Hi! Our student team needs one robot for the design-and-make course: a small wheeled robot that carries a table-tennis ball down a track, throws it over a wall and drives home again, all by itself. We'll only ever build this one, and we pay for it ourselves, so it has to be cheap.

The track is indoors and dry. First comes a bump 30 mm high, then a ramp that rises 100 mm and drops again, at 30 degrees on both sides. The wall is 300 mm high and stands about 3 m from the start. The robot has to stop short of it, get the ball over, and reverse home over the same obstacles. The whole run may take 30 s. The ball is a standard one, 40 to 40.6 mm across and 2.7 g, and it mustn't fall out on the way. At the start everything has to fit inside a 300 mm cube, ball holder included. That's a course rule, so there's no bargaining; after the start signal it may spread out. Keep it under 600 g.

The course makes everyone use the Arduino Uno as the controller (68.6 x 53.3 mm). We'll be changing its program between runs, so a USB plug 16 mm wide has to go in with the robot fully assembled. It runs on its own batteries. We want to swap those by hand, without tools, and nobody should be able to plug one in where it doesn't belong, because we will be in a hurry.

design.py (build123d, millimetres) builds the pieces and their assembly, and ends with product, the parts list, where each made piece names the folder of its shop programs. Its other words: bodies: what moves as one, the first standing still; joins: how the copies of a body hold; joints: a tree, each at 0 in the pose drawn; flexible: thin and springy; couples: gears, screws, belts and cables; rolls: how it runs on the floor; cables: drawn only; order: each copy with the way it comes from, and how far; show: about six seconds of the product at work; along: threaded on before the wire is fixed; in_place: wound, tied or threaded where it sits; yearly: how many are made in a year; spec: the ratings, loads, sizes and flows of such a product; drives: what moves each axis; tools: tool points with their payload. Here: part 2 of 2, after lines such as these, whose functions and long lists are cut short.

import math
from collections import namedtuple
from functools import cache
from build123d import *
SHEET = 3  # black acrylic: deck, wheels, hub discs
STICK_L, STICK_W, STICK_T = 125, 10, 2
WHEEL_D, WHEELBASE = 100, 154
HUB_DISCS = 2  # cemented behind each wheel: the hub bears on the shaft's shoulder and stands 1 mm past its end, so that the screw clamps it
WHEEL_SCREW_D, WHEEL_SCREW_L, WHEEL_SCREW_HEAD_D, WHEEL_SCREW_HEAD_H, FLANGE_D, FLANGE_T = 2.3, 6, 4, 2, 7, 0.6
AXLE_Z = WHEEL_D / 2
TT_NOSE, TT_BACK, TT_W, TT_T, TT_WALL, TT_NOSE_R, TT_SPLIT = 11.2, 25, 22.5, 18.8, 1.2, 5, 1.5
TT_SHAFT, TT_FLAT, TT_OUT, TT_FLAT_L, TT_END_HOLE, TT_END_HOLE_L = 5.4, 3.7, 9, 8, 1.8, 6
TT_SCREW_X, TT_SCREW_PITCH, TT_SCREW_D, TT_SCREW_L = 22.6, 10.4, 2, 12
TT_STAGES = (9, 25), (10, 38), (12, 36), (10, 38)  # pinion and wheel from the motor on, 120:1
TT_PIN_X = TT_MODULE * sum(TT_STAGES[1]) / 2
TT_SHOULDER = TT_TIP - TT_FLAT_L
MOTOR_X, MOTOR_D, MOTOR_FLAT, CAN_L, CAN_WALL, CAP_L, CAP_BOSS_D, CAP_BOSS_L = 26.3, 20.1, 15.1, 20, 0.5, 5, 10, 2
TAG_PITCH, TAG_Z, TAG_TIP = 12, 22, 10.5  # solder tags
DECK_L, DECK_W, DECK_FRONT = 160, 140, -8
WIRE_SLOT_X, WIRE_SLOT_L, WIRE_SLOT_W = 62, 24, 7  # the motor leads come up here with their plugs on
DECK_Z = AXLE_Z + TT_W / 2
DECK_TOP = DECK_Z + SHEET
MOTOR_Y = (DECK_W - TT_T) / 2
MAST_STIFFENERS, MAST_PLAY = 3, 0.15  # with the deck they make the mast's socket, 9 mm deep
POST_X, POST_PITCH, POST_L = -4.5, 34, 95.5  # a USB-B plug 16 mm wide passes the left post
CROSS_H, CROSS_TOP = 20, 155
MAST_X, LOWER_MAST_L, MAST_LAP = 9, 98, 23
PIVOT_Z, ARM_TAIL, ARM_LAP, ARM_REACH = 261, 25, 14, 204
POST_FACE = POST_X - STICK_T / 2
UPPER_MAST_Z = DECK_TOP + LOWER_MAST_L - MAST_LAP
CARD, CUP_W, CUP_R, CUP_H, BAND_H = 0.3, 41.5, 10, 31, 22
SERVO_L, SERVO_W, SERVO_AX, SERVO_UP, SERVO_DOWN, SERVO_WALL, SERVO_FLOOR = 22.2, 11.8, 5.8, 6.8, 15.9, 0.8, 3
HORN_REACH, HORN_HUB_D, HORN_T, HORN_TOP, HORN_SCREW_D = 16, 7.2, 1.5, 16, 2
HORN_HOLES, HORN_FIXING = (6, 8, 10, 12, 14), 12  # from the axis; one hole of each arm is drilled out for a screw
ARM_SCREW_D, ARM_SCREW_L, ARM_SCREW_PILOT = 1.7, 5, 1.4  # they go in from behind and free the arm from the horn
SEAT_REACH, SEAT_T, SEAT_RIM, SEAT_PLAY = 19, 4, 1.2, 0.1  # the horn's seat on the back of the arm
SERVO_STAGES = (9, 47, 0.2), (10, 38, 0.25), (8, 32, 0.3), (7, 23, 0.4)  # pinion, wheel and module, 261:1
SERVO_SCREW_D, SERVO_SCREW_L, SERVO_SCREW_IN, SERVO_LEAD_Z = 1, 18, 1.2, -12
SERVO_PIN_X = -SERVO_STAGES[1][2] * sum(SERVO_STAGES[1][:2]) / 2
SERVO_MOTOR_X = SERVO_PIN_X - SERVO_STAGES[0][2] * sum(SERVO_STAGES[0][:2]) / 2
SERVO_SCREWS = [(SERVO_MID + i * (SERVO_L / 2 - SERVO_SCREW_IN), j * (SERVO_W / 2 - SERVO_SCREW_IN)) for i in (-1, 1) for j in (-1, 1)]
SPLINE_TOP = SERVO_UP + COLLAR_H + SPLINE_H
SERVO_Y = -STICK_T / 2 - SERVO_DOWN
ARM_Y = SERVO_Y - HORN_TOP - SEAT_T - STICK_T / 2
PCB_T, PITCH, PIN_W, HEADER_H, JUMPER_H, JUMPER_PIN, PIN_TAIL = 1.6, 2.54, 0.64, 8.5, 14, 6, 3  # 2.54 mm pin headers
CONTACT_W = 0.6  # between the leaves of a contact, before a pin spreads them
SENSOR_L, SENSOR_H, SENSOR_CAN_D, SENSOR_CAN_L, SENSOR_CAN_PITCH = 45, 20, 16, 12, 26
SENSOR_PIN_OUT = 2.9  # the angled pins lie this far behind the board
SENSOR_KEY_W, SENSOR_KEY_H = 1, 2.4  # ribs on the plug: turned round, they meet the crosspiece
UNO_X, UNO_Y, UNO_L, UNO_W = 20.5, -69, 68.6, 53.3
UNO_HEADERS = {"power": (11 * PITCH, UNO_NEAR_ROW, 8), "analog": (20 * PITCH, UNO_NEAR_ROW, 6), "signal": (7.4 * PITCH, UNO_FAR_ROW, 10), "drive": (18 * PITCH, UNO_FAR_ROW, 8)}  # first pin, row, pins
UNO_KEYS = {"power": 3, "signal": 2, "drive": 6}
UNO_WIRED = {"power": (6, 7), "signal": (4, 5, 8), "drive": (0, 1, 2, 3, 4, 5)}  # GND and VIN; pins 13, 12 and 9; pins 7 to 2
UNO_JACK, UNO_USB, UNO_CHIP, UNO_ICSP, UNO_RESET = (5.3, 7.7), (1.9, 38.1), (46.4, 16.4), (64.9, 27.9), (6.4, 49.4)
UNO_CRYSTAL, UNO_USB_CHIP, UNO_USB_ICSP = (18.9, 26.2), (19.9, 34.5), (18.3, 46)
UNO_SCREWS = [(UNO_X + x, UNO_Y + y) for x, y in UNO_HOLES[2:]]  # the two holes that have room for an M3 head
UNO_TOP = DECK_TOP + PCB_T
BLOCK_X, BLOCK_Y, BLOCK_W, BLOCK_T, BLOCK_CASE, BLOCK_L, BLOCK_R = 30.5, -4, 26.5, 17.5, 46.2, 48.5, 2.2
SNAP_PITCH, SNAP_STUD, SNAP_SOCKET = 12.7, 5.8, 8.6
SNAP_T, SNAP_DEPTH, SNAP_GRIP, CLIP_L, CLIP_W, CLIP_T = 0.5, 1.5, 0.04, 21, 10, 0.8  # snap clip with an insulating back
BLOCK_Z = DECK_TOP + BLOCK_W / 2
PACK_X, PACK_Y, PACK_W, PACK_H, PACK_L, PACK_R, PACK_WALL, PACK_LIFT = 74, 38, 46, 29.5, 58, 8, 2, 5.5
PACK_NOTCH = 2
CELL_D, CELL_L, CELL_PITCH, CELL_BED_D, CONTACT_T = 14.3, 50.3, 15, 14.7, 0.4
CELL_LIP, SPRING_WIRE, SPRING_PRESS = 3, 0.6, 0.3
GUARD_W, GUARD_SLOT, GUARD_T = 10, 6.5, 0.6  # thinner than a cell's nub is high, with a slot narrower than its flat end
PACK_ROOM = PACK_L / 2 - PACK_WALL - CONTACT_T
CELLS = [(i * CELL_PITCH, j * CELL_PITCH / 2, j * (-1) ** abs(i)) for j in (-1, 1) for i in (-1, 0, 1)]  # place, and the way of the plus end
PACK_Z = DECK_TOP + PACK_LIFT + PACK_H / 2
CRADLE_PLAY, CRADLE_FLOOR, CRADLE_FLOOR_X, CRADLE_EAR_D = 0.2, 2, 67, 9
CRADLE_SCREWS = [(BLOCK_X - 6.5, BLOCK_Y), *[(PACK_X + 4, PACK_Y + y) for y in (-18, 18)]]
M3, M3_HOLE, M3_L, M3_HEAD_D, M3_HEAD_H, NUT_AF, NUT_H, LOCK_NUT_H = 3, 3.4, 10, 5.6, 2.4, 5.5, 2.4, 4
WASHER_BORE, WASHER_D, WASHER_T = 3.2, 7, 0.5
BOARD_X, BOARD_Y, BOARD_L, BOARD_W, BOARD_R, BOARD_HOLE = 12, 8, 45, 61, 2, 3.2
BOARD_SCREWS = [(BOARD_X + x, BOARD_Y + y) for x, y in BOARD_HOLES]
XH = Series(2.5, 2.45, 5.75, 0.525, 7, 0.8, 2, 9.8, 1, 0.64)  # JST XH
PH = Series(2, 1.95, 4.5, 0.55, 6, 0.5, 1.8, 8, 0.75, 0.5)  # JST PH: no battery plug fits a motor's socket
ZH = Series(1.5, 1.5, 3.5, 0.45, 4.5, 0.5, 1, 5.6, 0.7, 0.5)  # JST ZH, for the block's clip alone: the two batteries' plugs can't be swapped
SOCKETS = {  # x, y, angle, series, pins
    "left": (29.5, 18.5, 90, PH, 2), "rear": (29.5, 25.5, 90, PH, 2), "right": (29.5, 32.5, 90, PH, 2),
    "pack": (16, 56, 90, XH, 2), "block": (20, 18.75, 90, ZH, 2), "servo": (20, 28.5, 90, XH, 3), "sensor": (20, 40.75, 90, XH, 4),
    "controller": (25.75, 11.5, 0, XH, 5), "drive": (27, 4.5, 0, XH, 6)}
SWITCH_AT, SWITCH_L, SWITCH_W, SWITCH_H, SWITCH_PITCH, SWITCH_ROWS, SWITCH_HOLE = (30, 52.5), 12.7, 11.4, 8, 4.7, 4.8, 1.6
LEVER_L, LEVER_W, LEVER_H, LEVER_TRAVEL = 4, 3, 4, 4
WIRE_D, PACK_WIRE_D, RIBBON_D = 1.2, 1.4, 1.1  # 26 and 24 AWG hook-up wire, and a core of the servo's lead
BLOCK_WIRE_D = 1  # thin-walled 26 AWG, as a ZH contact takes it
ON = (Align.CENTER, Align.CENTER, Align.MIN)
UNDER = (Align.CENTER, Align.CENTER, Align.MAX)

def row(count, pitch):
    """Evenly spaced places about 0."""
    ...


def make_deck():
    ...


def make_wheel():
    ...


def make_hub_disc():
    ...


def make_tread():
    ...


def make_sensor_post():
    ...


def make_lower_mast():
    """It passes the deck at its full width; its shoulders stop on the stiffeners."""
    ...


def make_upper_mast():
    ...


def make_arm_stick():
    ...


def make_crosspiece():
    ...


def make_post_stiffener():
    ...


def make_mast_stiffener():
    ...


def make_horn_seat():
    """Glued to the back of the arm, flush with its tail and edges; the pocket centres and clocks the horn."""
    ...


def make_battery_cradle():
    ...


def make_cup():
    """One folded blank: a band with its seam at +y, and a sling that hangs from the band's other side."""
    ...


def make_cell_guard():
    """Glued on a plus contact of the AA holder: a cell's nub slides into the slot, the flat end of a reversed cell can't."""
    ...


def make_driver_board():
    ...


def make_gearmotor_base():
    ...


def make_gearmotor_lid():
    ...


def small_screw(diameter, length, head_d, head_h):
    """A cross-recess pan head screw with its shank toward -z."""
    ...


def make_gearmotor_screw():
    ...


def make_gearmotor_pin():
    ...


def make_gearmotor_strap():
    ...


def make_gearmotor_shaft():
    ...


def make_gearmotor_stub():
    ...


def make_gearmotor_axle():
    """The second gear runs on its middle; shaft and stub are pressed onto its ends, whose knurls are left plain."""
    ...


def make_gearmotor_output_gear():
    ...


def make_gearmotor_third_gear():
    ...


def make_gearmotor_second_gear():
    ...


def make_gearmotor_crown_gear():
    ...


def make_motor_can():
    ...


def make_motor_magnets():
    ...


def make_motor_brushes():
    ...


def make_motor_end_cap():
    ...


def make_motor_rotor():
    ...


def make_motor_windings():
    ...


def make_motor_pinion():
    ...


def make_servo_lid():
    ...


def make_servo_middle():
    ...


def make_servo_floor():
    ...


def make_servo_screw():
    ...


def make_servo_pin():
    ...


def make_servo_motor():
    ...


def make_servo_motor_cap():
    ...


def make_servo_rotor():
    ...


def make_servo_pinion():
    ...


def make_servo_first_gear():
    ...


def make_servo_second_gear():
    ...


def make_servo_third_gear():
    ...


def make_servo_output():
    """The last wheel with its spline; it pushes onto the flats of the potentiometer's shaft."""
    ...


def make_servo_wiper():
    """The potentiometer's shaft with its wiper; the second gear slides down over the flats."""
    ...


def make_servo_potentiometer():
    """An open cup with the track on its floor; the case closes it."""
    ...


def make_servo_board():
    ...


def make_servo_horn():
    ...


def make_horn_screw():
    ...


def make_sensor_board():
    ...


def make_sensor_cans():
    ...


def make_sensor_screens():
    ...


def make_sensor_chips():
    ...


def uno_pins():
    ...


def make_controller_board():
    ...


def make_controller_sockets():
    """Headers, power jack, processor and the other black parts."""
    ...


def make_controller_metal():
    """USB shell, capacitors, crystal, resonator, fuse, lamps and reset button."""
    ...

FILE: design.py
def make_controller_pins():
    """The programming headers' pins, the legs of the processor, and the solder tails under the board."""
    with BuildPart() as pins:
        with Locations((*UNO_ICSP, PITCH)):
            with GridLocations(PITCH, PITCH, 2, 3):
                Box(PIN_W, PIN_W, JUMPER_PIN, align=ON)
        with Locations((*UNO_USB_ICSP, PITCH)):
            with GridLocations(PITCH, PITCH, 3, 2):
                Box(PIN_W, PIN_W, JUMPER_PIN, align=ON)
        with Locations((*UNO_CHIP, 3.5)):
            with GridLocations(PITCH, 7.4, 14, 2):
                Box(1.2, 0.4, 2.4, align=ON)
        grids = [(UNO_CHIP, PITCH, 3 * PITCH, 14, 2), (UNO_ICSP, PITCH, PITCH, 2, 3), (UNO_USB_ICSP, PITCH, PITCH, 3, 2), (UNO_CRYSTAL, 4.9, 0, 2, 1),
                 ((3.8, UNO_USB[1]), 0, 12, 1, 2), ((7.5, UNO_USB[1]), 2, 2.5, 2, 2), ((8.3, UNO_JACK[1]), 6, 0, 2, 1), ((8.3, 3), 0, 0, 1, 1)]
        tails = [(x + i, y + j) for (x, y), along, across, columns, rows in grids for i in row(columns, along) for j in row(rows, across)]
        with Locations(*[(x, y, -PCB_T) for x, y in (*uno_pins(), *tails)]):
            Box(PIN_W, PIN_W, PIN_TAIL - PCB_T, align=UNDER)
    return pins.part


# ---------------------------------------------------------------- batteries, connectors and screws, bought


def make_block_battery():
    with BuildPart() as battery:
        Box(BLOCK_W, BLOCK_T, BLOCK_CASE, align=ON)
        fillet(battery.edges().filter_by(Axis.Z), BLOCK_R)
        chamfer(battery.edges().group_by(Axis.Z)[0] + battery.edges().group_by(Axis.Z)[-1], 0.5)
    return battery.part


def make_block_stud():
    with BuildPart() as stud:
        Cylinder(SNAP_STUD / 2, BLOCK_L - BLOCK_CASE, align=UNDER)
    return stud.part


def make_block_socket():
    with BuildPart() as socket:
        with BuildSketch():
            RegularPolygon(SNAP_SOCKET / 2, 6)
        extrude(amount=BLOCK_CASE - BLOCK_L)
        Hole(SNAP_STUD / 2, SNAP_DEPTH + SNAP_T)
    return socket.part


def make_plus_contact():
    with BuildPart() as contact:
        with Locations((0, 0, SNAP_T)):
            Cylinder(SNAP_STUD / 2 + SNAP_T, SNAP_DEPTH + SNAP_T, align=UNDER)
        Cylinder((SNAP_STUD - SNAP_GRIP) / 2, SNAP_DEPTH, align=UNDER, mode=Mode.SUBTRACT)
    return contact.part


def make_minus_contact():
    with BuildPart() as contact:
        Cylinder(SNAP_STUD / 2 + SNAP_T, SNAP_T, align=ON)
        Cylinder((SNAP_STUD + SNAP_GRIP) / 2, SNAP_DEPTH, align=UNDER)
    return contact.part


def make_clip_back():
    with BuildPart() as back:
        with BuildSketch(Plane.XY.offset(BLOCK_L + SNAP_T)):
            SlotOverall(CLIP_L, CLIP_W)
        extrude(amount=CLIP_T)
    return back.part


def make_pack_holder():
    inside = PACK_L - 2 * PACK_WALL
    with BuildPart() as holder:
        with BuildSketch():
            RectangleRounded(PACK_W, PACK_H, PACK_R)
            with GridLocations(CELL_PITCH, PACK_H, 2, 2):
                Rectangle(PACK_NOTCH, 2 * PACK_NOTCH, mode=Mode.SUBTRACT)
        extrude(amount=PACK_L / 2, both=True)
        with BuildSketch():  # beds whose lips reach past the cells' middles
            with Locations(*[(x, y) for x, y, _ in CELLS]):
                Circle(CELL_BED_D / 2)
            with GridLocations(0, CELL_PITCH + 2 * CELL_LIP + 10, 1, 2):
                Rectangle(PACK_W + 2, 10)
        extrude(amount=inside / 2, both=True, mode=Mode.SUBTRACT)
    return holder.part


def make_pack_contacts():
    with BuildPart() as contacts:
        with Locations(*[(x, y, side * (PACK_ROOM + CONTACT_T / 2)) for x, y, _ in CELLS for side in (-1, 1)]):
            Cylinder(5, CONTACT_T)
    return contacts.part


def make_pack_spring():
    """A conical contact spring, as the envelope of its coils."""
    height = 2 * PACK_ROOM - CELL_L + SPRING_PRESS
    with BuildPart() as spring:
        Cone(4.3, 2.5, height, align=ON)
        Cone(4.3 - SPRING_WIRE, 2.5 - SPRING_WIRE, height, align=ON, mode=Mode.SUBTRACT)
    return spring.part


def make_cell():
    with BuildPart() as cell:
        Cylinder(CELL_D / 2, CELL_L - 1.2, align=ON)
        chamfer(cell.edges().filter_by(GeomType.CIRCLE), 0.4)
        Cylinder(2.55, CELL_L, align=ON)
    return cell.part


def jst_socket(series, pins):
    """A JST header with two key slots; its pins lie along x."""
    span = (pins - 1) * series.pitch
    length = span + 2 * series.end
    with BuildPart() as socket:
        with Locations((0, -series.offset)):
            Box(length, series.width, series.height, align=ON)
        with Locations((0, -series.offset, series.floor)):
            Box(length - 2 * series.wall, series.width - 2 * series.wall, series.height, align=ON, mode=Mode.SUBTRACT)
        with Locations(*[(x, series.width / 2 - series.offset, series.floor + 1) for x in row(2, span)]):
            Box(1.2, 2 * series.wall, series.height, align=ON, mode=Mode.SUBTRACT)
        with Locations(*[(x, 0, -3.4) for x in row(pins, series.pitch)]):
            Box(series.pin, series.pin, series.height + 2.4, align=ON)
    return socket.part


def jst_plug(series, pins):
    """The keyed housing that fills that header."""
    span = (pins - 1) * series.pitch
    length, width, contact = span + 2 * series.end, series.width - 2 * series.wall, series.pin - (PIN_W - CONTACT_W)
    with BuildPart() as plug:
        with Locations((0, -series.offset, series.floor)):
            Box(length - 2 * series.wall, width, series.mated - series.floor, align=ON)
        chamfer(plug.edges().group_by(Axis.Z)[0], 0.3)
        with Locations((0, -series.offset, series.mated)):
            Box(length, width, 0.8, align=UNDER)
        with Locations(*[(x, width / 2 - series.offset, series.floor + 1.5) for x in row(2, span)]):
            Box(1, 2 * series.wall - 0.2, min(series.height, series.mated - 1.5) - series.floor, align=ON)
        with Locations(*[(x, 0, series.floor) for x in row(pins, series.pitch)]):
            Box(contact, contact, series.height - series.floor - 0.5, align=ON, mode=Mode.SUBTRACT)
        with Locations(*[(x, 0, series.mated) for x in row(pins, series.pitch)]):
            Hole(min(WIRE_D + 0.4, series.pitch - 0.3) / 2, 1)
    return plug.part


def make_socket_2():
    return jst_socket(XH, 2)


def make_socket_3():
    return jst_socket(XH, 3)


def make_socket_4():
    return jst_socket(XH, 4)


def make_socket_5():
    return jst_socket(XH, 5)


def make_socket_6():
    return jst_socket(XH, 6)


def make_plug_2():
    return jst_plug(XH, 2)


def make_plug_3():
    return jst_plug(XH, 3)


def make_plug_4():
    return jst_plug(XH, 4)


def make_plug_5():
    return jst_plug(XH, 5)


def make_plug_6():
    return jst_plug(XH, 6)


def make_motor_socket():
    return jst_socket(PH, 2)


def make_motor_plug():
    return jst_plug(PH, 2)


def make_clip_socket():
    return jst_socket(ZH, 2)


def make_clip_plug():
    return jst_plug(ZH, 2)


def header_plug(name):
    """A 2.54 mm strip as long as the controller's header, less the pin at its key. It mates at z = 0; tails that take no wire are cropped."""
    places = row(UNO_HEADERS[name][2], PITCH)
    with BuildPart() as plug:
        Box(len(places) * PITCH, PITCH, PITCH, align=ON)
        with Locations(*[(x, 0) for k, x in enumerate(places) if k != UNO_KEYS[name]]):
            Box(PIN_W, PIN_W, JUMPER_PIN, align=UNDER)
        with Locations(*[(places[k], 0, PITCH) for k in UNO_WIRED[name]]):
            Box(PIN_W, PIN_W, PIN_TAIL, align=ON)
    return plug.part


def make_power_plug():
    return header_plug("power")


def make_signal_plug():
    return header_plug("signal")


def make_drive_plug():
    return header_plug("drive")


def make_key_peg():
    with BuildPart() as peg:
        Box(PIN_W, PIN_W, JUMPER_PIN + 0.5, align=UNDER)
    return peg.part


def make_sensor_plug():
    """A 2.54 mm crimp housing with two polarising ribs, which mates at z = 0; the wires leave at its top."""
    with BuildPart() as plug:
        Box(4 * PITCH, PITCH, JUMPER_H, align=ON)
        with Locations(*[(x, -(PITCH + SENSOR_KEY_H) / 2) for x in row(2, 4 * PITCH - SENSOR_KEY_W)]):
            Box(SENSOR_KEY_W, SENSOR_KEY_H, JUMPER_H / 2, align=ON)
        with GridLocations(PITCH, 0, 4, 1):
            Box(CONTACT_W, CONTACT_W, JUMPER_PIN + 0.5, align=ON, mode=Mode.SUBTRACT)
        with Locations(*[(x, 0, JUMPER_H) for x in row(4, PITCH)]):
            Hole(WIRE_D / 2 + 0.2, 1)
    return plug.part


def make_switch_body():
    with BuildPart() as body:
        Box(SWITCH_L, SWITCH_W, SWITCH_H, align=ON)
        with Locations((0, 0, SWITCH_H)):
            Box(LEVER_L + LEVER_TRAVEL + 0.2, LEVER_W + 0.2, 2, mode=Mode.SUBTRACT)
        with GridLocations(SWITCH_PITCH, SWITCH_ROWS, 3, 2):
            Box(1.2, 0.4, 3.2, align=UNDER)
    return body.part


def make_switch_lever():
    with BuildPart() as lever:
        with Locations((-LEVER_TRAVEL / 2, 0, SWITCH_H - 0.95)):
            Box(LEVER_L, LEVER_W, LEVER_H + 0.95, align=ON)
    return lever.part


def make_screw():
    return small_screw(M3, M3_L, M3_HEAD_D, M3_HEAD_H)


def make_wheel_screw():
    with BuildPart() as screw:
        add(small_screw(WHEEL_SCREW_D, WHEEL_SCREW_L, WHEEL_SCREW_HEAD_D, WHEEL_SCREW_HEAD_H))
        Cylinder(FLANGE_D / 2, FLANGE_T, align=ON)
    return screw.part


def make_arm_screw():
    return small_screw(ARM_SCREW_D, ARM_SCREW_L, 3.2, 1.4)


def make_lock_nut():
    with BuildPart() as nut:
        with BuildSketch():
            RegularPolygon(NUT_AF / 2, 6, major_radius=False)
        extrude(amount=NUT_H)
        Cylinder(NUT_AF / 2 - 0.15, LOCK_NUT_H, align=ON)  # collar with the nylon ring
        fillet(nut.edges().sort_by(Axis.Z)[-1], 0.5)
        Hole(M3 / 2)
    return nut.part


def make_washer():
    with BuildPart() as washer:
        Cylinder(WASHER_D / 2, WASHER_T, align=ON)
        Hole(WASHER_BORE / 2)
    return washer.part


# ---------------------------------------------------------------- places

REAR, FRONT, RIGHT, LEFT, UP, DOWN = (1, 0, 0), (-1, 0, 0), (0, 1, 0), (0, -1, 0), (0, 0, 1), (0, 0, -1)


def frame(origin, x_dir, z_dir):
    return Plane(origin, x_dir=x_dir, z_dir=z_dir).location


def point(place, x=0, y=0, z=0):
    """A point of a unit, in the robot's coordinates."""
    return [round(v, 4) for v in (place * Pos(x, y, z)).position]


def z_axis(place):
    return [round(v, 4) for v in Plane(place).z_dir]


GEARMOTORS = {"left": frame((0, -MOTOR_Y, AXLE_Z), REAR, RIGHT), "right": frame((0, MOTOR_Y, AXLE_Z), REAR, LEFT), "rear": frame((WHEELBASE, 0, AXLE_Z), FRONT, RIGHT)}
GEAR_PINS = [place * Pos(TT_PIN_X, 0, 0) for place in GEARMOTORS.values()]
MOTORS = [place * frame((MOTOR_X, 0, 0), (0, 1, 0), (1, 0, 0)) for place in GEARMOTORS.values()]
HUBS = [frame((x, side * (y + TT_SHOULDER), AXLE_Z), UP, (0, side, 0)) for x, y in ((0, MOTOR_Y), (WHEELBASE, 0)) for side in (-1, 1)]
WHEELS = [hub * Pos(0, 0, HUB_DISCS * SHEET) for hub in HUBS]
SERVO = frame((MAST_X, SERVO_Y, PIVOT_Z), UP, LEFT)
SERVO_PIN = SERVO * Pos(SERVO_PIN_X, 0, 0)
SERVO_MOTOR = SERVO * frame((SERVO_MOTOR_X, 0, -1), (0, 1, 0), (0, 0, -1))
SENSOR = frame((POST_FACE, 0, CROSS_TOP + SENSOR_H / 2), LEFT, FRONT)
SENSOR_PLUG = frame((POST_FACE + SENSOR_PIN_OUT, 0, CROSS_TOP), LEFT, DOWN)  # 5 V lies on the right
UNO = Pos(UNO_X, UNO_Y, UNO_TOP)
HEADER = {name: UNO * Pos(x + (pins - 1) * PITCH / 2, y, HEADER_H) for name, (x, y, pins) in UNO_HEADERS.items()}
BLOCK = frame((BLOCK_X, BLOCK_Y, BLOCK_Z), UP, REAR)
MINUS_POLE, PLUS_POLE = [BLOCK * Pos(x, 0, BLOCK_L) for x in row(2, SNAP_PITCH)]
PACK = frame((PACK_X, PACK_Y, PACK_Z), REAR, LEFT)
BOARD = Pos(BOARD_X, BOARD_Y, DECK_TOP)
SOCKET = {name: BOARD * Location((x, y, PCB_T), (0, 0, angle)) for name, (x, y, angle, _, _) in SOCKETS.items()}
MOTOR_SOCKETS = [SOCKET[name] for name in GEARMOTORS]
SWITCH = BOARD * Location((*SWITCH_AT, PCB_T), (0, 0, 90))
BOLTS = [frame((x, y, DECK_Z), REAR, DOWN) for x, y in (*BOARD_SCREWS, *UNO_SCREWS, *CRADLE_SCREWS)]
CUP_AT = (MAST_X + ARM_REACH, ARM_Y, PIVOT_Z + STICK_T / 2)


def header_pin(name, k, z=0):
    """Above socket k of one of the controller's headers."""
    return point(HEADER[name], row(UNO_HEADERS[name][2], PITCH)[k], 0, z)


def copies(piece, places):
    return [place * piece for place in places]


if __name__ == "__main__":
    gearmotors, arm_stick, screw = GEARMOTORS.values(), make_arm_stick(), make_screw()
    assembly = Compound(children=[
        Pos(0, 0, DECK_Z) * make_deck(),  # Deck-1
        Pos(DECK_FRONT + STICK_W / 2, 0, DECK_Z - STICK_T) * make_post_stiffener(),  # Post stiffener-1
        *copies(make_mast_stiffener(), [Pos(MAST_X, 0, DECK_Z - (k + 1) * STICK_T) for k in range(MAST_STIFFENERS)]),  # Mast stiffener
        *copies(make_wheel(), WHEELS),  # Wheel
        *copies(make_tread(), WHEELS),  # Tread
        *copies(make_hub_disc(), [hub * Pos(0, 0, k * SHEET) for hub in HUBS for k in range(HUB_DISCS)]),  # Hub disc
        *copies(make_wheel_screw(), [wheel * Pos(0, 0, SHEET) for wheel in WHEELS]),  # Wheel screw
        *copies(make_sensor_post(), [frame((POST_FACE, y, DECK_TOP), UP, REAR) for y in row(2, POST_PITCH)]),  # Sensor post
        frame((POST_FACE, 0, CROSS_TOP - CROSS_H / 2), LEFT, FRONT) * make_crosspiece(),  # Crosspiece-1
        frame((MAST_X - STICK_T / 2, 0, DECK_Z), UP, REAR) * make_lower_mast(),  # Lower mast-1
        frame((MAST_X, -STICK_T / 2, UPPER_MAST_Z + STICK_L), DOWN, RIGHT) * make_upper_mast(),  # Upper mast-1
        frame((MAST_X - ARM_TAIL, ARM_Y + STICK_T / 2, PIVOT_Z), REAR, LEFT) * arm_stick,  # Arm stick-1
        frame((MAST_X - ARM_TAIL + 2 * STICK_L - ARM_LAP, ARM_Y, PIVOT_Z - STICK_T / 2), FRONT, UP) * arm_stick,  # Arm stick-2
        Pos(CUP_AT) * make_cup(),  # Cup-1
        SERVO * Location((0, 0, HORN_TOP + SEAT_T), (0, 180, 0)) * make_horn_seat(),  # Horn seat-1
        *copies(make_arm_screw(), [SERVO * Location((0, y, HORN_TOP - HORN_T), (180, 0, 0)) for y in row(2, 2 * HORN_FIXING)]),  # Arm screw
        Pos(0, 0, DECK_TOP) * make_battery_cradle(),  # Battery cradle-1
        BOARD * make_driver_board(),  # Driver board-1
        *copies(make_gearmotor_base(), gearmotors),  # Gearmotor base
        *copies(make_gearmotor_lid(), gearmotors),  # Gearmotor lid
        *copies(make_gearmotor_screw(), [place * Pos(TT_SCREW_X, y, TT_T / 2 - 1.4) for place in gearmotors for y in row(2, TT_SCREW_PITCH)]),  # Gearmotor screw
        *copies(make_gearmotor_strap(), gearmotors),  # Gearmotor strap
        *copies(make_gearmotor_shaft(), gearmotors),  # Gearmotor shaft
        *copies(make_gearmotor_stub(), gearmotors),  # Gearmotor stub
        *copies(make_gearmotor_axle(), gearmotors),  # Gearmotor axle
        *copies(make_gearmotor_output_gear(), gearmotors),  # Gearmotor output gear
        *copies(make_gearmotor_second_gear(), gearmotors),  # Gearmotor second gear
        *copies(make_gearmotor_pin(), GEAR_PINS),  # Gearmotor pin
        *copies(make_gearmotor_third_gear(), GEAR_PINS),  # Gearmotor third gear
        *copies(make_gearmotor_crown_gear(), GEAR_PINS),  # Gearmotor crown gear
        *copies(make_motor_can(), MOTORS),  # Motor can
        *copies(make_motor_magnets(), MOTORS),  # Motor magnets
        *copies(make_motor_end_cap(), MOTORS),  # Motor end cap
        *copies(make_motor_brushes(), MOTORS),  # Motor brushes
        *copies(make_motor_rotor(), MOTORS),  # Motor rotor
        *copies(make_motor_windings(), MOTORS),  # Motor windings
        *copies(make_motor_pinion(), MOTORS),  # Motor pinion
        SERVO * make_servo_lid(),  # Servo lid-1
        SERVO * make_servo_middle(),  # Servo middle-1
        SERVO * make_servo_floor(),  # Servo floor-1
        *copies(make_servo_screw(), [SERVO * Location((x, y, 0.7 - SERVO_DOWN), (180, 0, 0)) for x, y in SERVO_SCREWS]),  # Servo screw
        SERVO * make_servo_potentiometer(),  # Servo potentiometer-1
        SERVO * make_servo_wiper(),  # Servo wiper-1
        SERVO * make_servo_board(),  # Servo board-1
        SERVO_MOTOR * make_servo_motor(),  # Servo motor-1
        SERVO_MOTOR * make_servo_motor_cap(),  # Servo motor cap-1
        SERVO_MOTOR * make_servo_rotor(),  # Servo rotor-1
        SERVO_MOTOR * make_servo_pinion(),  # Servo pinion-1
        SERVO_PIN * make_servo_pin(),  # Servo pin-1
        SERVO_PIN * make_servo_first_gear(),  # Servo first gear-1
        SERVO * make_servo_second_gear(),  # Servo second gear-1
        SERVO_PIN * make_servo_third_gear(),  # Servo third gear-1
        SERVO * make_servo_output(),  # Servo output-1
        SERVO * make_servo_horn(),  # Servo horn-1
        SERVO * Pos(0, 0, HORN_TOP - 1.4) * make_horn_screw(),  # Horn screw-1
        SENSOR * make_sensor_board(),  # Sensor board-1
        SENSOR * make_sensor_cans(),  # Sensor cans-1
        SENSOR * make_sensor_screens(),  # Sensor screens-1
        SENSOR * make_sensor_chips(),  # Sensor chips-1
        UNO * make_controller_board(),  # Controller board-1
        UNO * make_controller_sockets(),  # Controller sockets-1
        UNO * make_controller_metal(),  # Controller metal-1
        UNO * make_controller_pins(),  # Controller pins-1
        BLOCK * make_block_battery(),  # Block battery-1
        PLUS_POLE * make_block_stud(),  # Block stud-1
        MINUS_POLE * make_block_socket(),  # Block socket-1
        PLUS_POLE * make_plus_contact(),  # Plus contact-1
        MINUS_POLE * make_minus_contact(),  # Minus contact-1
        BLOCK * make_clip_back(),  # Clip back-1
        PACK * make_pack_holder(),  # Pack holder-1
        PACK * make_pack_contacts(),  # Pack contacts-1
        *copies(make_cell_guard(), [PACK * Location((x, y, way * (PACK_ROOM - GUARD_T / 2)), (0, 0, 180 if y < 0 else 0)) for x, y, way in CELLS]),  # Cell guard
        *copies(make_pack_spring(), [PACK * Location((x, y, -way * PACK_ROOM), (90 - 90 * way, 0, 0)) for x, y, way in CELLS]),  # Pack spring
        *copies(make_cell(), [PACK * Location((x, y, way * (PACK_ROOM - CELL_L)), (90 - 90 * way, 0, 0)) for x, y, way in CELLS]),  # Cell
        *copies(make_motor_socket(), MOTOR_SOCKETS),  # Motor socket
        SOCKET["block"] * make_clip_socket(),  # Clip socket-1
        SOCKET["pack"] * make_socket_2(),  # Socket 2-1
        SOCKET["servo"] * make_socket_3(),  # Socket 3-1
        SOCKET["sensor"] * make_socket_4(),  # Socket 4-1
        SOCKET["controller"] * make_socket_5(),  # Socket 5-1
        SOCKET["drive"] * make_socket_6(),  # Socket 6-1
        *copies(make_motor_plug(), MOTOR_SOCKETS),  # Motor plug

        SOCKET["block"] * make_clip_plug(),  # Clip plug-1
        SOCKET["pack"] * make_plug_2(),  # Plug 2-1
        SOCKET["servo"] * make_plug_3(),  # Plug 3-1
        SOCKET["sensor"] * make_plug_4(),  # Plug 4-1
        SOCKET["controller"] * make_plug_5(),  # Plug 5-1
        SOCKET["drive"] * make_plug_6(),  # Plug 6-1
        HEADER["power"] * make_power_plug(),  # Power plug-1
        HEADER["signal"] * make_signal_plug(),  # Signal plug-1
        HEADER["drive"] * make_drive_plug(),  # Drive plug-1
        *copies(make_key_peg(), [Pos(*header_pin(name, k)) for name, k in UNO_KEYS.items()]),  # Key peg
        SENSOR_PLUG * make_sensor_plug(),  # Sensor plug-1
        SWITCH * make_switch_body(),  # Switch body-1
        SWITCH * make_switch_lever(),  # Switch lever-1
        *copies(screw, [Pos(x, y, DECK_TOP + PCB_T) for x, y in (*BOARD_SCREWS, *UNO_SCREWS)]),  # Screw
        *copies(screw, [Pos(x, y, DECK_TOP + CRADLE_FLOOR) for x, y in CRADLE_SCREWS]),  # Screw
        *copies(make_washer(), BOLTS),  # Washer
        *copies(make_lock_nut(), [bolt * Pos(0, 0, WASHER_T) for bolt in BOLTS]),  # Lock nut
    ])


# ---------------------------------------------------------------- wiring


def wire(colour, *way, d=WIRE_D):
    """One core on the chassis, through points that may each carry a direction."""
    stops = [stop if len(stop) == 2 else (stop,) for stop in way]
    return {"d": d, "finish": f"{colour} plastic", "through": [["chassis", *map(list, stop)] for stop in stops]}


def pin(socket, k):
    """Where wire k enters its plug on the driver board."""
    *_, series, pins = SOCKETS[socket]
    return point(SOCKET[socket], row(pins, series.pitch)[k], 0, series.mated)


def motor_lead(name, motor, k):
    """From a solder tag along the deck's underside, up through the slot, forward under the pack and over into the plug."""
    x, y, z = pin(name, k)
    tag_x, tag_y, tag_z = point(motor, row(2, TAG_PITCH)[k], TAG_TIP, TAG_Z)
    low, high, bend = DECK_Z - 4, DECK_TOP + 3.5, 4
    if name == "rear":
        start = [((tag_x - 1, tag_y - 0.3, tag_z), FRONT), ((tag_x - 14, tag_y + 2 * k, (tag_z + low) / 2), (-1, 0.4, (low - tag_z) / 20)), ((WIRE_SLOT_X + 10, y, low), FRONT), ((WIRE_SLOT_X + bend, y, low), FRONT)]
    else:
        inward = RIGHT if tag_y < 0 else LEFT
        run = y - 6 * inward[1]
        start = [((tag_x, tag_y, tag_z), inward), ((WIRE_SLOT_X + 1.5 * k, run, low - 1.5), inward)]
    return wire(("#8a1812", "black")[k], *start, ((WIRE_SLOT_X, y, DECK_Z + 1), UP), ((WIRE_SLOT_X - bend, y, high), FRONT), ((x + 2.9 * bend, y, high), FRONT),
                ((x + 1.9 * bend, y, z - 1), UP), ((x + bend, y, z + bend), FRONT), ((x, y, z), DOWN))


def plug_in(socket, k):
    """The last stretch of a wire that comes over the driver board from the front."""
    x, y, z = pin(socket, k)
    return [((x - 10, y, z), (1, 0, 1.2)), ((x - 4, y, z + 4), REAR), ((x, y, z), DOWN)]


def servo_lead(k):
    """Over the mast's top and down its right side."""
    x, back, edge, bend = MAST_X + row(3, RIBBON_D)[k], STICK_T / 2 + 0.9, STICK_W / 2 + 0.9, 3.5
    _, y, z = point(SERVO, SERVO_AX, 0, SERVO_LEAD_Z)
    lap_top = UPPER_MAST_Z + MAST_LAP
    return wire(("#c87820", "#8a1812", "#5a3820")[k], ((x, y, z - 1.6), UP), ((x, y, z + 0.5), UP), ((x, (y + back) / 2, z + 0.5 + bend), RIGHT), ((x, back, z + 0.5), DOWN), ((x, back, lap_top + 15), DOWN),
                ((x, edge, lap_top - 2), DOWN), ((x, edge, DECK_TOP + 16), DOWN), ((x + 1, edge + 10, DECK_TOP + 5 + RIBBON_D * k), RIGHT), ((MAST_X + 5, pin("servo", k)[1] - 5, DECK_TOP + 6 + 0.5 * k), (1, 1.5, 0.2)),
                *plug_in("servo", k), d=RIBBON_D)


def sensor_lead(k):
    """Under the crosspiece, down the front of the right post, and round its foot with half a twist."""
    x, y, z = point(SENSOR_PLUG, row(4, PITCH)[k], 0, JUMPER_H)
    front, lane = POST_FACE - 1, POST_PITCH / 2 - row(4, WIRE_D)[k]
    return wire(("#8a1812", "#5a3820", "#606060", "black")[k], ((x, y, z), DOWN), ((front, y + 2, z - 15), (0, 1, -3)), ((front, lane, z - 40), DOWN), ((front, lane, DECK_TOP + 26), DOWN),
                ((front + 0.5, POST_PITCH / 2 + 10, DECK_TOP + 10 - WIRE_D * 1.5 * k), (0.3, 1, -0.5)), ((POST_X + 14, pin("sensor", k)[1], DECK_TOP + 7), (1, 0.2, 0.15)), *plug_in("sensor", k))


def round_the_block(lane, layer, end):
    """A core of the flat harness that runs forward beside the block and round its front to the driver board."""
    out, bend, z = 3.5 + 1.1 * WIRE_D * lane, 4, DECK_TOP + 19.7 + 1.1 * WIRE_D * layer
    side, front, far = BLOCK_Y - BLOCK_T / 2 - out, BLOCK_X + 1.5 - out, BLOCK_Y + BLOCK_T / 2
    way = [((BLOCK_X + 2, side, z), FRONT), ((front, side + out + 0.5, z), RIGHT), ((front, far - 1, z), RIGHT), ((end[0] - bend, end[1] - 1 + 0.4 * lane, z - 1), (1, 0.2, -0.3)), (end, DOWN)]
    return side, z, way


def header_lead(colour, name, k, lane, layer, end):
    """From the k-th wired tail of a plug in the controller."""
    x, y, z = header_pin(name, UNO_WIRED[name][k], PITCH + PIN_TAIL)
    side, top, way = round_the_block(lane, layer, end)
    if name == "power":  # across the controller
        over = [((x - 2, y + 4, top), (-0.4, 1, 0)), ((x - 22, side - 3, top), (-1, 0.5, 0))]
    else:
        over = [((x - 5 - lane, side, top), FRONT)]
    return wire(colour, ((x, y, z), UP), *over, *way)


def block_lead(k):
    """From the clip's plus or minus contact; it is long enough to lift the block out."""
    rim = SNAP_STUD / 2 + SNAP_T
    side, top, way = round_the_block(0, 1 - k, pin("block", k))
    start = (point(MINUS_POLE, 0.6 * rim, 0.8 * rim), (0, -0.8, 0.6)) if k else (point(PLUS_POLE, 0, rim), LEFT)
    rise = [((BLOCK_X + BLOCK_L - 0.5, side + 2, top - 4.5), (-0.3, -0.5, 1))] * k
    return wire(("#8a1812", "black")[k], start, *rise, ((BLOCK_X + BLOCK_CASE - 3, side, top), FRONT), *way, d=BLOCK_WIRE_D)


def pack_lead(k):
    """From the contacts in the holder's right end, in a loop that lets the pack be lifted out and turned over."""
    x, y, z = point(PACK, -CELL_PITCH - 3, row(2, CELL_PITCH)[k], -PACK_L / 2)
    end, way, out = pin("pack", 1 - k), (1, -1)[k], y + 4.5 + 1.1 * PACK_WIRE_D * k
    back = z + 9 * way
    return wire(("black", "#8a1812")[k], ((x, y, z), RIGHT), ((x + 5, out, z), REAR), ((x + 26, out, z), REAR), ((x + 30.5, out, (z + back) / 2), (0, 0, way)), ((x + 26, out, back), FRONT),
                ((x - 8, out, back), FRONT), ((end[0] + 5, end[1] + 2.5, end[2] + 6), (-1, -0.5, -0.3)), (end, DOWN), d=PACK_WIRE_D)


# ---------------------------------------------------------------- product

GEARMOTOR = "TT gear motor with 1:120 gearbox, 3-6 V, 80 rpm, 0.17 N m and 1 A stall, shaft on both sides"
MICRO_SERVO = "hobby servo micro 9 g with 261:1 gearbox, 4.8-6 V, 0.18 N m, 0.7 A stall"
RANGER = "ultrasonic distance sensor module HC-SR04, 5 V, 15 mA"
ARDUINO = "controller board Arduino Uno R3, 7-12 V"
NINE_VOLT = "9 V block battery 6LR61, alkaline, 0.55 Ah"
HOLDER = "battery holder 6 x AA, 58 x 46 x 29.5, leads, 9 V"
SLIDE_SWITCH = "slide switch DPDT, 3 A, 12.7 x 11.4, 4 mm travel, lever 4"
BLACK, WHITE, YELLOW, GREY = "#262626 plastic", "white plastic", "#e6e20a plastic", "#5f5f5f plastic"


def made(folder, material, finish):
    return {"folder": folder, "material": material, "finish": finish}


def unit(name, parts):
    return {piece: {"bought": name, "material": material, "finish": finish, "grams": grams} for piece, (material, finish, grams) in parts.items()}


def shank(d, pitch, length):
    return {"male": True, "d": d, "pitch": pitch, "from": [0, 0, 0], "to": [0, 0, -length]}


def named(piece, *numbers):
    return [f"{piece}-{n}" for n in numbers]


gearmotor_parts = unit(GEARMOTOR, {
    "Gearmotor base": ("abs", YELLOW, 3.9), "Gearmotor lid": ("abs", YELLOW, 3.1), "Gearmotor screw": ("steel", "zinc steel", 0.35),
    "Gearmotor strap": ("pc", "#4c4c4c plastic", 0.4), "Gearmotor pin": ("steel", "steel", 0.45), "Gearmotor shaft": ("nylon", BLACK, 0.25),
    "Gearmotor stub": ("nylon", BLACK, 0.35), "Gearmotor axle": ("steel", "steel", 0.55),
    "Gearmotor output gear": ("pom", WHITE, 0.85), "Gearmotor third gear": ("pom", WHITE, 0.7), "Gearmotor second gear": ("pom", WHITE, 0.95),
    "Gearmotor crown gear": ("pom", WHITE, 0.45), "Motor can": ("steel", "zinc steel", 5.6), "Motor magnets": ("ferrite", "dark grey", 4),
    "Motor end cap": ("nylon", BLACK, 0.9), "Motor brushes": ("phosphor bronze", "brass", 0.15), "Motor rotor": ("steel", "steel", 4.8),
    "Motor windings": ("copper", "copper", 1.9), "Motor pinion": ("pom", WHITE, 0.1)})
servo_parts = unit(MICRO_SERVO, {
    "Servo lid": ("abs", GREY, 1), "Servo middle": ("abs", GREY, 1), "Servo floor": ("abs", GREY, 0.4), "Servo screw": ("steel", "zinc steel", 0.12),
    "Servo potentiometer": ("pbt", "green plastic", 0.6), "Servo board": ("FR4", "green plastic", 0.5), "Servo motor": ("steel", "zinc steel", 2.3),
    "Servo motor cap": ("nylon", BLACK, 0.1), "Servo pinion": ("pom", WHITE, 0.01), "Servo wiper": ("brass", "brass", 0.2),
    "Servo rotor": ("steel", "copper", 0.65), "Servo pin": ("steel", "steel", 0.07), "Servo first gear": ("pom", WHITE, 0.12),
    "Servo second gear": ("pom", WHITE, 0.14), "Servo third gear": ("pom", WHITE, 0.2), "Servo output": ("pom", WHITE, 0.45)})
servo_parts["Servo output"]["threads"] = [{"male": False, "d": HORN_SCREW_D, "pitch": 0.4, "from": [0, 0, SPLINE_TOP], "to": [0, 0, SPLINE_TOP - 4.5]}]
sensor_parts = unit(RANGER, {
    "Sensor board": ("FR4", "#2c3484 plastic", 2.8), "Sensor cans": ("aluminium", "aluminium", 4.6),
    "Sensor screens": ("steel", "blackened steel", 0.2), "Sensor chips": ("epoxy", BLACK, 0.9)})
controller_parts = unit(ARDUINO, {
    "Controller board": ("FR4", "#1f6690 plastic", 12), "Controller sockets": ("pbt", BLACK, 7.5),
    "Controller metal": ("steel", "nickel", 5), "Controller pins": ("brass", "brass", 0.5)})
connectors = {
    **{f"Socket {n}": {"bought": f"JST XH header B{n}B-XH-A, 3 A", "material": "nylon", "finish": WHITE, "grams": round(0.12 * n, 2)} for n in (2, 3, 4, 5, 6)},
    **{f"Plug {n}": {"bought": f"JST XH plug XHP-{n} with crimp contacts, 3 A", "material": "nylon", "finish": WHITE, "grams": round(0.1 * n, 2)} for n in (2, 3, 4, 5, 6)},
    **unit("JST PH header B2B-PH-K, 2 A", {"Motor socket": ("nylon", WHITE, 0.14)}),
    **unit("JST PH plug PHR-2 with crimp contacts, 2 A", {"Motor plug": ("nylon", WHITE, 0.12)}),
    **unit("JST ZH header B2B-ZR-3.4, 1 A", {"Clip socket": ("nylon", WHITE, 0.07)}),
    **unit("JST ZH plug ZHR-2 with crimp contacts, 1 A", {"Clip plug": ("nylon", WHITE, 0.06)}),
    **{f"{name.capitalize()} plug": {"bought": f"pin strip as a wire plug, 2.54 mm pitch, {UNO_HEADERS[name][2]} ways, keyed at way {key + 1}, 3 A", "material": "pbt", "finish": BLACK, "grams": 0.5} for name, key in UNO_KEYS.items()},
    **unit("polarising key for a 2.54 mm socket", {"Key peg": ("nylon", WHITE, 0.01)}),
    **unit("crimp plug 2.54 mm, 4 pins, female, with polarising ribs", {"Sensor plug": ("pbt", BLACK, 0.6)})}

bodies, joints, couples, drives = {"chassis": []}, [], [], []


def hinge(name, place, members, **more):
    bodies[name] = members
    joints.append({"name": name, "type": "hinge", "on": "chassis", "moves": name, "at": point(place), "axis": z_axis(place), **more})


def hub_discs(wheel):
    """From the shaft's shoulder outward."""
    return [f"Hub disc-{HUB_DISCS * (wheel - 1) + k + 1}" for k in range(HUB_DISCS)]


def mesh(follows, drive, ratio, pinion, wheel):
    couples.append({"follows": follows, "drive": drive, "ratio": ratio, "between": [pinion, wheel], "unit": True})


ratios = [wheel / pinion for pinion, wheel in TT_STAGES]
for n, ((name, place), gear_pin, motor, wheels) in enumerate(zip(GEARMOTORS.items(), GEAR_PINS, MOTORS, ([1], [2], [3, 4])), 1):
    output, third, second, crown = (f"Gearmotor {gear} gear-{n}" for gear in ("output", "third", "second", "crown"))
    hinge(f"{name} wheel", place, [*(f"Gearmotor {part}-{n}" for part in ("shaft", "stub", "axle")), output,
                                   *(copy for k in wheels for copy in (f"Wheel-{k}", f"Tread-{k}", f"Wheel screw-{k}", *hub_discs(k)))])
    hinge(f"{name} third gear", gear_pin, [third])
    hinge(f"{name} second gear", place, [second])
    hinge(f"{name} crown gear", gear_pin, [crown])
    hinge(f"{name} rotor", motor, [f"Motor rotor-{n}", f"Motor windings-{n}", f"Motor pinion-{n}"])
    mesh(f"{name} third gear", f"{name} wheel", -ratios[3], third, output)
    mesh(f"{name} second gear", f"{name} third gear", -ratios[2], second, third)
    mesh(f"{name} crown gear", f"{name} second gear", -ratios[1], crown, second)
    mesh(f"{name} rotor", f"{name} crown gear", ratios[0], f"Motor pinion-{n}", crown)
    drives.append({"joint": f"{name} wheel", "by": [f"Motor can-{n}", f"Motor rotor-{n}"], "rated": 0.04, "peak": 0.13, "speed": 480})

ratios = [wheel / pinion for pinion, wheel, _ in SERVO_STAGES]
thrower = ["Servo horn-1", "Horn screw-1", "Horn seat-1", *named("Arm screw", 1, 2), *named("Arm stick", 1, 2), "Cup-1"]
hinge("arm", SERVO, ["Servo output-1", "Servo wiper-1", *thrower], range=[-20, 160])  # level lies more than one spline tooth inside the servo's 180 degrees
hinge("servo third gear", SERVO_PIN, ["Servo third gear-1"])
hinge("servo second gear", SERVO, ["Servo second gear-1"])
hinge("servo first gear", SERVO_PIN, ["Servo first gear-1"])
hinge("servo rotor", SERVO_MOTOR, ["Servo rotor-1", "Servo pinion-1"])
mesh("servo third gear", "arm", -ratios[3], "Servo third gear-1", "Servo output-1")
mesh("servo second gear", "servo third gear", -ratios[2], "Servo second gear-1", "Servo third gear-1")
mesh("servo first gear", "servo second gear", -ratios[1], "Servo first gear-1", "Servo second gear-1")
mesh("servo rotor", "servo first gear", ratios[0], "Servo pinion-1", "Servo first gear-1")
drives.append({"joint": "arm", "by": ["Servo motor-1", "Servo rotor-1"], "rated": 0.06, "peak": 0.18, "speed": 500})

bodies["switch"] = ["Switch lever-1"]
joints.append({"name": "switch", "type": "slide", "on": "chassis", "moves": "switch", "at": point(SWITCH, z=SWITCH_H), "axis": list(RIGHT), "range": [0, LEVER_TRAVEL], "holds_by": ["Switch body-1", "Switch lever-1"]})

sockets = [*named("Motor socket", 1, 2, 3), "Clip socket-1", "Socket 2-1", "Socket 3-1", "Socket 4-1", "Socket 5-1", "Socket 6-1"]
plugs = [socket.replace("Socket", "Plug").replace("socket", "plug") for socket in sockets]
posts, laminations = named("Sensor post", 1, 2), named("Mast stiffener", *range(1, MAST_STIFFENERS + 1))
jumpers, pegs = ["Power plug-1", "Signal plug-1", "Drive plug-1"], named("Key peg", 1, 2, 3)
bolts = range(1, len(BOLTS) + 1)


def whole_gearmotor(n):
    return [f"{piece}-{n}" for piece in gearmotor_parts if piece != "Gearmotor screw"] + named("Gearmotor screw", 2 * n - 1, 2 * n)


def put(members, way, travel):
    return {"put": members, "from": list(way), "travel": travel}


product = {
    "name": "Wheeled catapult robot",
    "yearly": 1,  # a student team's course project
    "pieces": {
        "Deck": made("deck", "acrylic", "#303030 plastic"),
        "Wheel": made("wheel", "acrylic", BLACK),
        "Tread": made("tread", "rubber NR", "black rubber"),
        "Hub disc": made("hub_disc", "acrylic", BLACK),
        "Battery cradle": made("battery_cradle", "PETG", BLACK),
        "Horn seat": made("horn_seat", "PETG", BLACK),
        "Cell guard": made("cell_guard", "PETG", BLACK),
        **{piece: made(piece.lower().replace(" ", "_"), "beech", "#d2a962 beech") for piece in ("Post stiffener", "Mast stiffener", "Sensor post", "Crosspiece", "Lower mast", "Upper mast", "Arm stick")},
        "Cup": made("cup", "card", "#b8b8b8 card"),
        "Driver board": made("driver_board", "FR4", "green plastic"),
        **gearmotor_parts, **servo_parts, **sensor_parts, **controller_parts, **connectors,
        **unit(NINE_VOLT, {"Block battery": ("steel case with cells", "#2a2a2c paint", 45), "Block stud": ("nickel steel", "nickel", 0.4), "Block socket": ("nickel steel", "nickel", 0.6)}),
        **unit("9 V battery clip with an insulating back", {
            "Plus contact": ("nickel steel", "nickel", 0.3), "Minus contact": ("nickel steel", "nickel", 0.3), "Clip back": ("pvc", BLACK, 0.2)}),
        **unit(HOLDER, {"Pack holder": ("abs", BLACK, 11), "Pack contacts": ("nickel steel", "nickel", 1.5)}),
        "Pack spring": {"bought": HOLDER, "material": "spring steel, nickel plated", "finish": "nickel", "grams": 0.13, "flexible": True},
        "Cell": {"bought": "CELL AA", "material": "steel case, alkaline", "finish": "#404040 paint", "grams": 23},
        **unit(SLIDE_SWITCH, {"Switch body": ("zinc steel", "zinc steel", 2.6), "Switch lever": ("pom", BLACK, 0.3)}),
        "Screw": {"bought": "ISO7045 M3x10"},
        "Washer": {"bought": "ISO7089 M3"},
        "Lock nut": {"bought": "ISO10511 M3"},
        **unit("double horn for a micro servo, 21 teeth", {"Servo horn": ("nylon", WHITE, 0.4)}),
        "Horn screw": {"bought": "horn screw M2 x 4.5, pan head", "material": "steel", "finish": "zinc steel", "grams": 0.2, "threads": [shank(HORN_SCREW_D, 0.4, 4.5)]},
        "Arm screw": {"bought": f"TAPPING {ARM_SCREW_D}x{ARM_SCREW_L}"},
        "Wheel screw": {"bought": f"self-tapping screw {WHEEL_SCREW_D} x {WHEEL_SCREW_L}, flanged pan head", "material": "steel", "finish": "blackened steel", "grams": 0.4, "threads": [shank(WHEEL_SCREW_D, -0.9, WHEEL_SCREW_L)]},
    },
    "bodies": bodies,
    "joins": [
        # Wood glue between sticks, contact cement under the treads, acrylic cement in the hubs, epoxy at the mast's foot, on the horn's seat and under the cell guards;
        # elsewhere hot-melt, which peels off for a repair
        *[[piece, "Deck-1", "glue"] for piece in ("Post stiffener-1", "Mast stiffener-1", "Lower mast-1", *posts, *named("Gearmotor base", 1, 2, 3), *named("Gearmotor lid", 1, 2, 3))],
        *[[post, piece, "glue"] for post in posts for piece in ("Post stiffener-1", "Crosspiece-1", "Sensor board-1")],
        ["Sensor board-1", "Crosspiece-1", "glue"],
        *[[upper, lower, "glue"] for upper, lower in zip(laminations, laminations[1:])],
        *[["Lower mast-1", lamination, "glue"] for lamination in laminations],
        ["Upper mast-1", "Lower mast-1", "glue"], ["Servo floor-1", "Upper mast-1", "glue"],
        ["Arm stick-1", "Horn seat-1", "glue"], ["Arm stick-2", "Arm stick-1", "glue"], ["Cup-1", "Arm stick-2", "glue"],
        *[[f"Tread-{n}", f"Wheel-{n}", "glue"] for n in (1, 2, 3, 4)],
        *[[inner, outer, "glue"] for n in (1, 2, 3, 4) for inner, outer in zip(hub_discs(n), [*hub_discs(n)[1:], f"Wheel-{n}"])],
        *[[terminal, "Block battery-1", "weld"] for terminal in ("Block stud-1", "Block socket-1")],  # riveted to the cap and welded to the cells' straps
        *[[battery, "Battery cradle-1", "snap"] for battery in ("Block battery-1", "Pack holder-1")],
        *[[cell, "Pack holder-1", "snap"] for cell in named("Cell", 1, 2, 3, 4, 5, 6)],
        *[[guard, "Pack contacts-1", "glue"] for guard in named("Cell guard", 1, 2, 3, 4, 5, 6)],
        *[[piece, "Driver board-1", "solder"] for piece in (*sockets, "Switch body-1")],
        *[[f"Controller {part}-1", "Controller board-1", "solder"] for part in ("sockets", "metal", "pins")],
        # These grip by spring contacts and come off by hand; the contacts are drawn as tight holes
        *[[plug, socket, "press"] for plug, socket in zip(plugs, sockets)],
        *[[jumper, "Controller sockets-1", "press"] for jumper in (*jumpers, *pegs)],
        ["Sensor plug-1", "Sensor chips-1", "press"], ["Plus contact-1", "Block stud-1", "press"], ["Minus contact-1", "Block socket-1", "press"],
    ],
    "joints": joints,
    "couples": couples,
    "drives": drives,
    "tools": [{"on": "Cup-1", "at": point(Pos(CUP_AT), z=CUP_W / 2 - CARD), "payload_kg": 0.0027}],
    "rolls": {"along": list(FRONT), "wheels": [["left wheel", "Tread-1"], ["right wheel", "Tread-2"], ["rear wheel", "Tread-3"], ["rear wheel", "Tread-4"]]},
    # Rails; the two-pole 3 A slide switch SW1 cuts both batteries, and so all four drives and the controller
    #   9 V pack rail: six AA cells, by the pack plug, the 1.5 A resettable fuse F1 and SW1; 0.5 A on the flat, 0.9 A on the ramp, 2.6 A while all motors start
    #   6 V motor rail: step-down converter U4, 3 A, from the pack rail; on the ramp it holds until the cells are down to 1.3 V
    #   5 V rail: step-down converter U5, 2 A, from the pack rail; feeds the servo and the sensor
    #   9 V controller rail: the 6LR61 block, 50 mA, by the clip's 1 A plug, the 0.2 A resettable fuse F5, SW1, the reverse diode D2 and the power plug to VIN and GND
    # Loads
    #   each motor, by two leads: a MOSFET bridge of its own (the halves of U1 in front, both halves of U2 at the rear; a half has 0.36 ohm and bears 0.5 A steady, 2 A peak),
    #     a current limit of 0.9 A, and a resettable fuse (F2 to F4) that holds 0.35 A and trips at 0.75 A
    #     0.2 A on the flat; for the second that the ramp takes, 0.3 A in front and 0.5 A (0.07 N m at 0.2 m/s) at the rear; 0.8 A (0.13 N m) at stall, which opens the fuse
    #     direction and speed: rear on pins 7 and 6, left on 4 and 5, right on 2 and 3; both high brakes; the run is driven at 0.3 m/s, which keeps the ball in the cup
    #   servo (0.7 A stall; its potentiometer is read by its own board): 5 V rail and pin 9, by its three-core lead with an XH plug crimped on
    #   sensor (15 mA): 5 V rail, trigger from pin 13, echo to pin 12, by four sensor leads
    # Hot-melt tacks the leads to gearmotors, deck, mast and post, and sleeves cover the soldered ends; neither is drawn
    "cables": [
        *[motor_lead(name, motor, k) for name, motor in zip(GEARMOTORS, MOTORS) for k in range(2)],
        *map(servo_lead, range(3)), *map(sensor_lead, range(4)), *map(pack_lead, range(2)), *map(block_lead, range(2)),
        *[header_lead(colour, "signal", k, 1 + k, 0, pin("controller", k)) for k, colour in enumerate(("#5a3820", "#606060", "#c87820"))],
        *[header_lead(colour, "power", k, 5 - k, 0, pin("controller", 4 - k)) for k, colour in enumerate(("black", "#8a1812"))],
        *[header_lead(("#303030", "#203860")[k % 2], "drive", k, 1 + k, 1, pin("drive", k)) for k in range(6)],
    ],
    "order": [
        {"put": ["Deck-1"]},
        put(["Post stiffener-1"], DOWN, 20),
        *[put([lamination], DOWN, 20) for lamination in laminations],
        *[put(whole_gearmotor(n), DOWN, 30) for n in (1, 2, 3)],
        {"group": "driver", "steps": [{"put": ["Driver board-1"]}, put(sockets, UP, 15), put(["Switch body-1", "Switch lever-1"], UP, 20)]},
        put(["@driver"], UP, 20),
        put([f"{piece}-1" for piece in controller_parts], UP, 25),
        put(pegs, UP, 15),
        put(["Battery cradle-1"], UP, 25),
        put(named("Screw", *bolts), UP, 45),
        put(named("Washer", *bolts), DOWN, 25),
        put(named("Lock nut", *bolts), DOWN, 25),
        put([*posts, "Lower mast-1"], UP, 25),
        put(["Crosspiece-1"], FRONT, 25),
        put([f"{piece}-1" for piece in sensor_parts], UP, 30),
        put(["Upper mast-1"], UP, 40),
        put([f"{piece}-1" for piece in servo_parts if piece != "Servo screw"] + named("Servo screw", 1, 2, 3, 4), LEFT, 30),
        *[step for n, way in zip((1, 2, 3, 4), (LEFT, RIGHT, LEFT, RIGHT)) for step in (
            {"group": f"wheel {n}", "steps": [  # the discs are cemented on a spare shaft, which lines up their flats
                {"put": [f"Wheel-{n}"]}, *[put([disc], (0, -way[1], 0), 10) for disc in reversed(hub_discs(n))], {"put": [f"Tread-{n}"], "in_place": "wound"}]},
            {"put": [f"@wheel {n}"], "path": [[0, 20 * way[1], 0]] if n < 3 else [[0, (TT_FLAT_L + 1) * way[1], 0], [110, 0, 0]]},
            put([f"Wheel screw-{n}"], way, 15))],
        put(plugs, UP, 25),
        put(jumpers, UP, 25),
        put(["Sensor plug-1"], DOWN, 25),
        {"group": "pack", "steps": [
            {"put": ["Pack holder-1", "Pack contacts-1", *named("Pack spring", 1, 2, 3, 4, 5, 6)]},
            put(named("Cell guard", 1, 2, 3), DOWN, 20), put(named("Cell guard", 4, 5, 6), UP, 20), put(named("Cell", 1, 2, 3), DOWN, 30), put(named("Cell", 4, 5, 6), UP, 20)]},
        put(["@pack"], UP, 40),
        {"group": "block", "steps": [
            {"put": ["Block battery-1", "Block stud-1", "Block socket-1"]}, put(["Plus contact-1", "Minus contact-1", "Clip back-1"], REAR, 10)]},
        put(["@block"], UP, 40),
        put(["Servo horn-1"], LEFT, 15),  # goes on level, with the robot switched on and the servo held at its rest pulse of 0.7 ms
        put(["Horn screw-1"], LEFT, 15),
        {"group": "thrower", "steps": [{"put": ["Arm stick-1"]}, put(["Horn seat-1"], RIGHT, 15), put(["Arm stick-2"], REAR, 25), put(["Cup-1"], UP, 20)]},
        put(["@thrower"], LEFT, 30),
        put(named("Arm screw", 1, 2), RIGHT, 40),
    ],
    "show": [
        {"move": {"switch": LEVER_TRAVEL}, "seconds": 0.4},
        {"move": {"roll": 300}, "seconds": 2},
        {"move": {"arm": 90}, "seconds": 0.3},
        {"move": {"arm": 0}, "seconds": 1.3},
        {"move": {"roll": 0}, "seconds": 2},
    ],
    "spec": {
        "grams": 490,
        "size": [285, 164, 293],
        "volts": 9,
        "watts": 15,  # while all three motors start
        "loads": [{"joint": drive["joint"], "newton_metres": drive["peak"]} for drive in drives],
    },
}
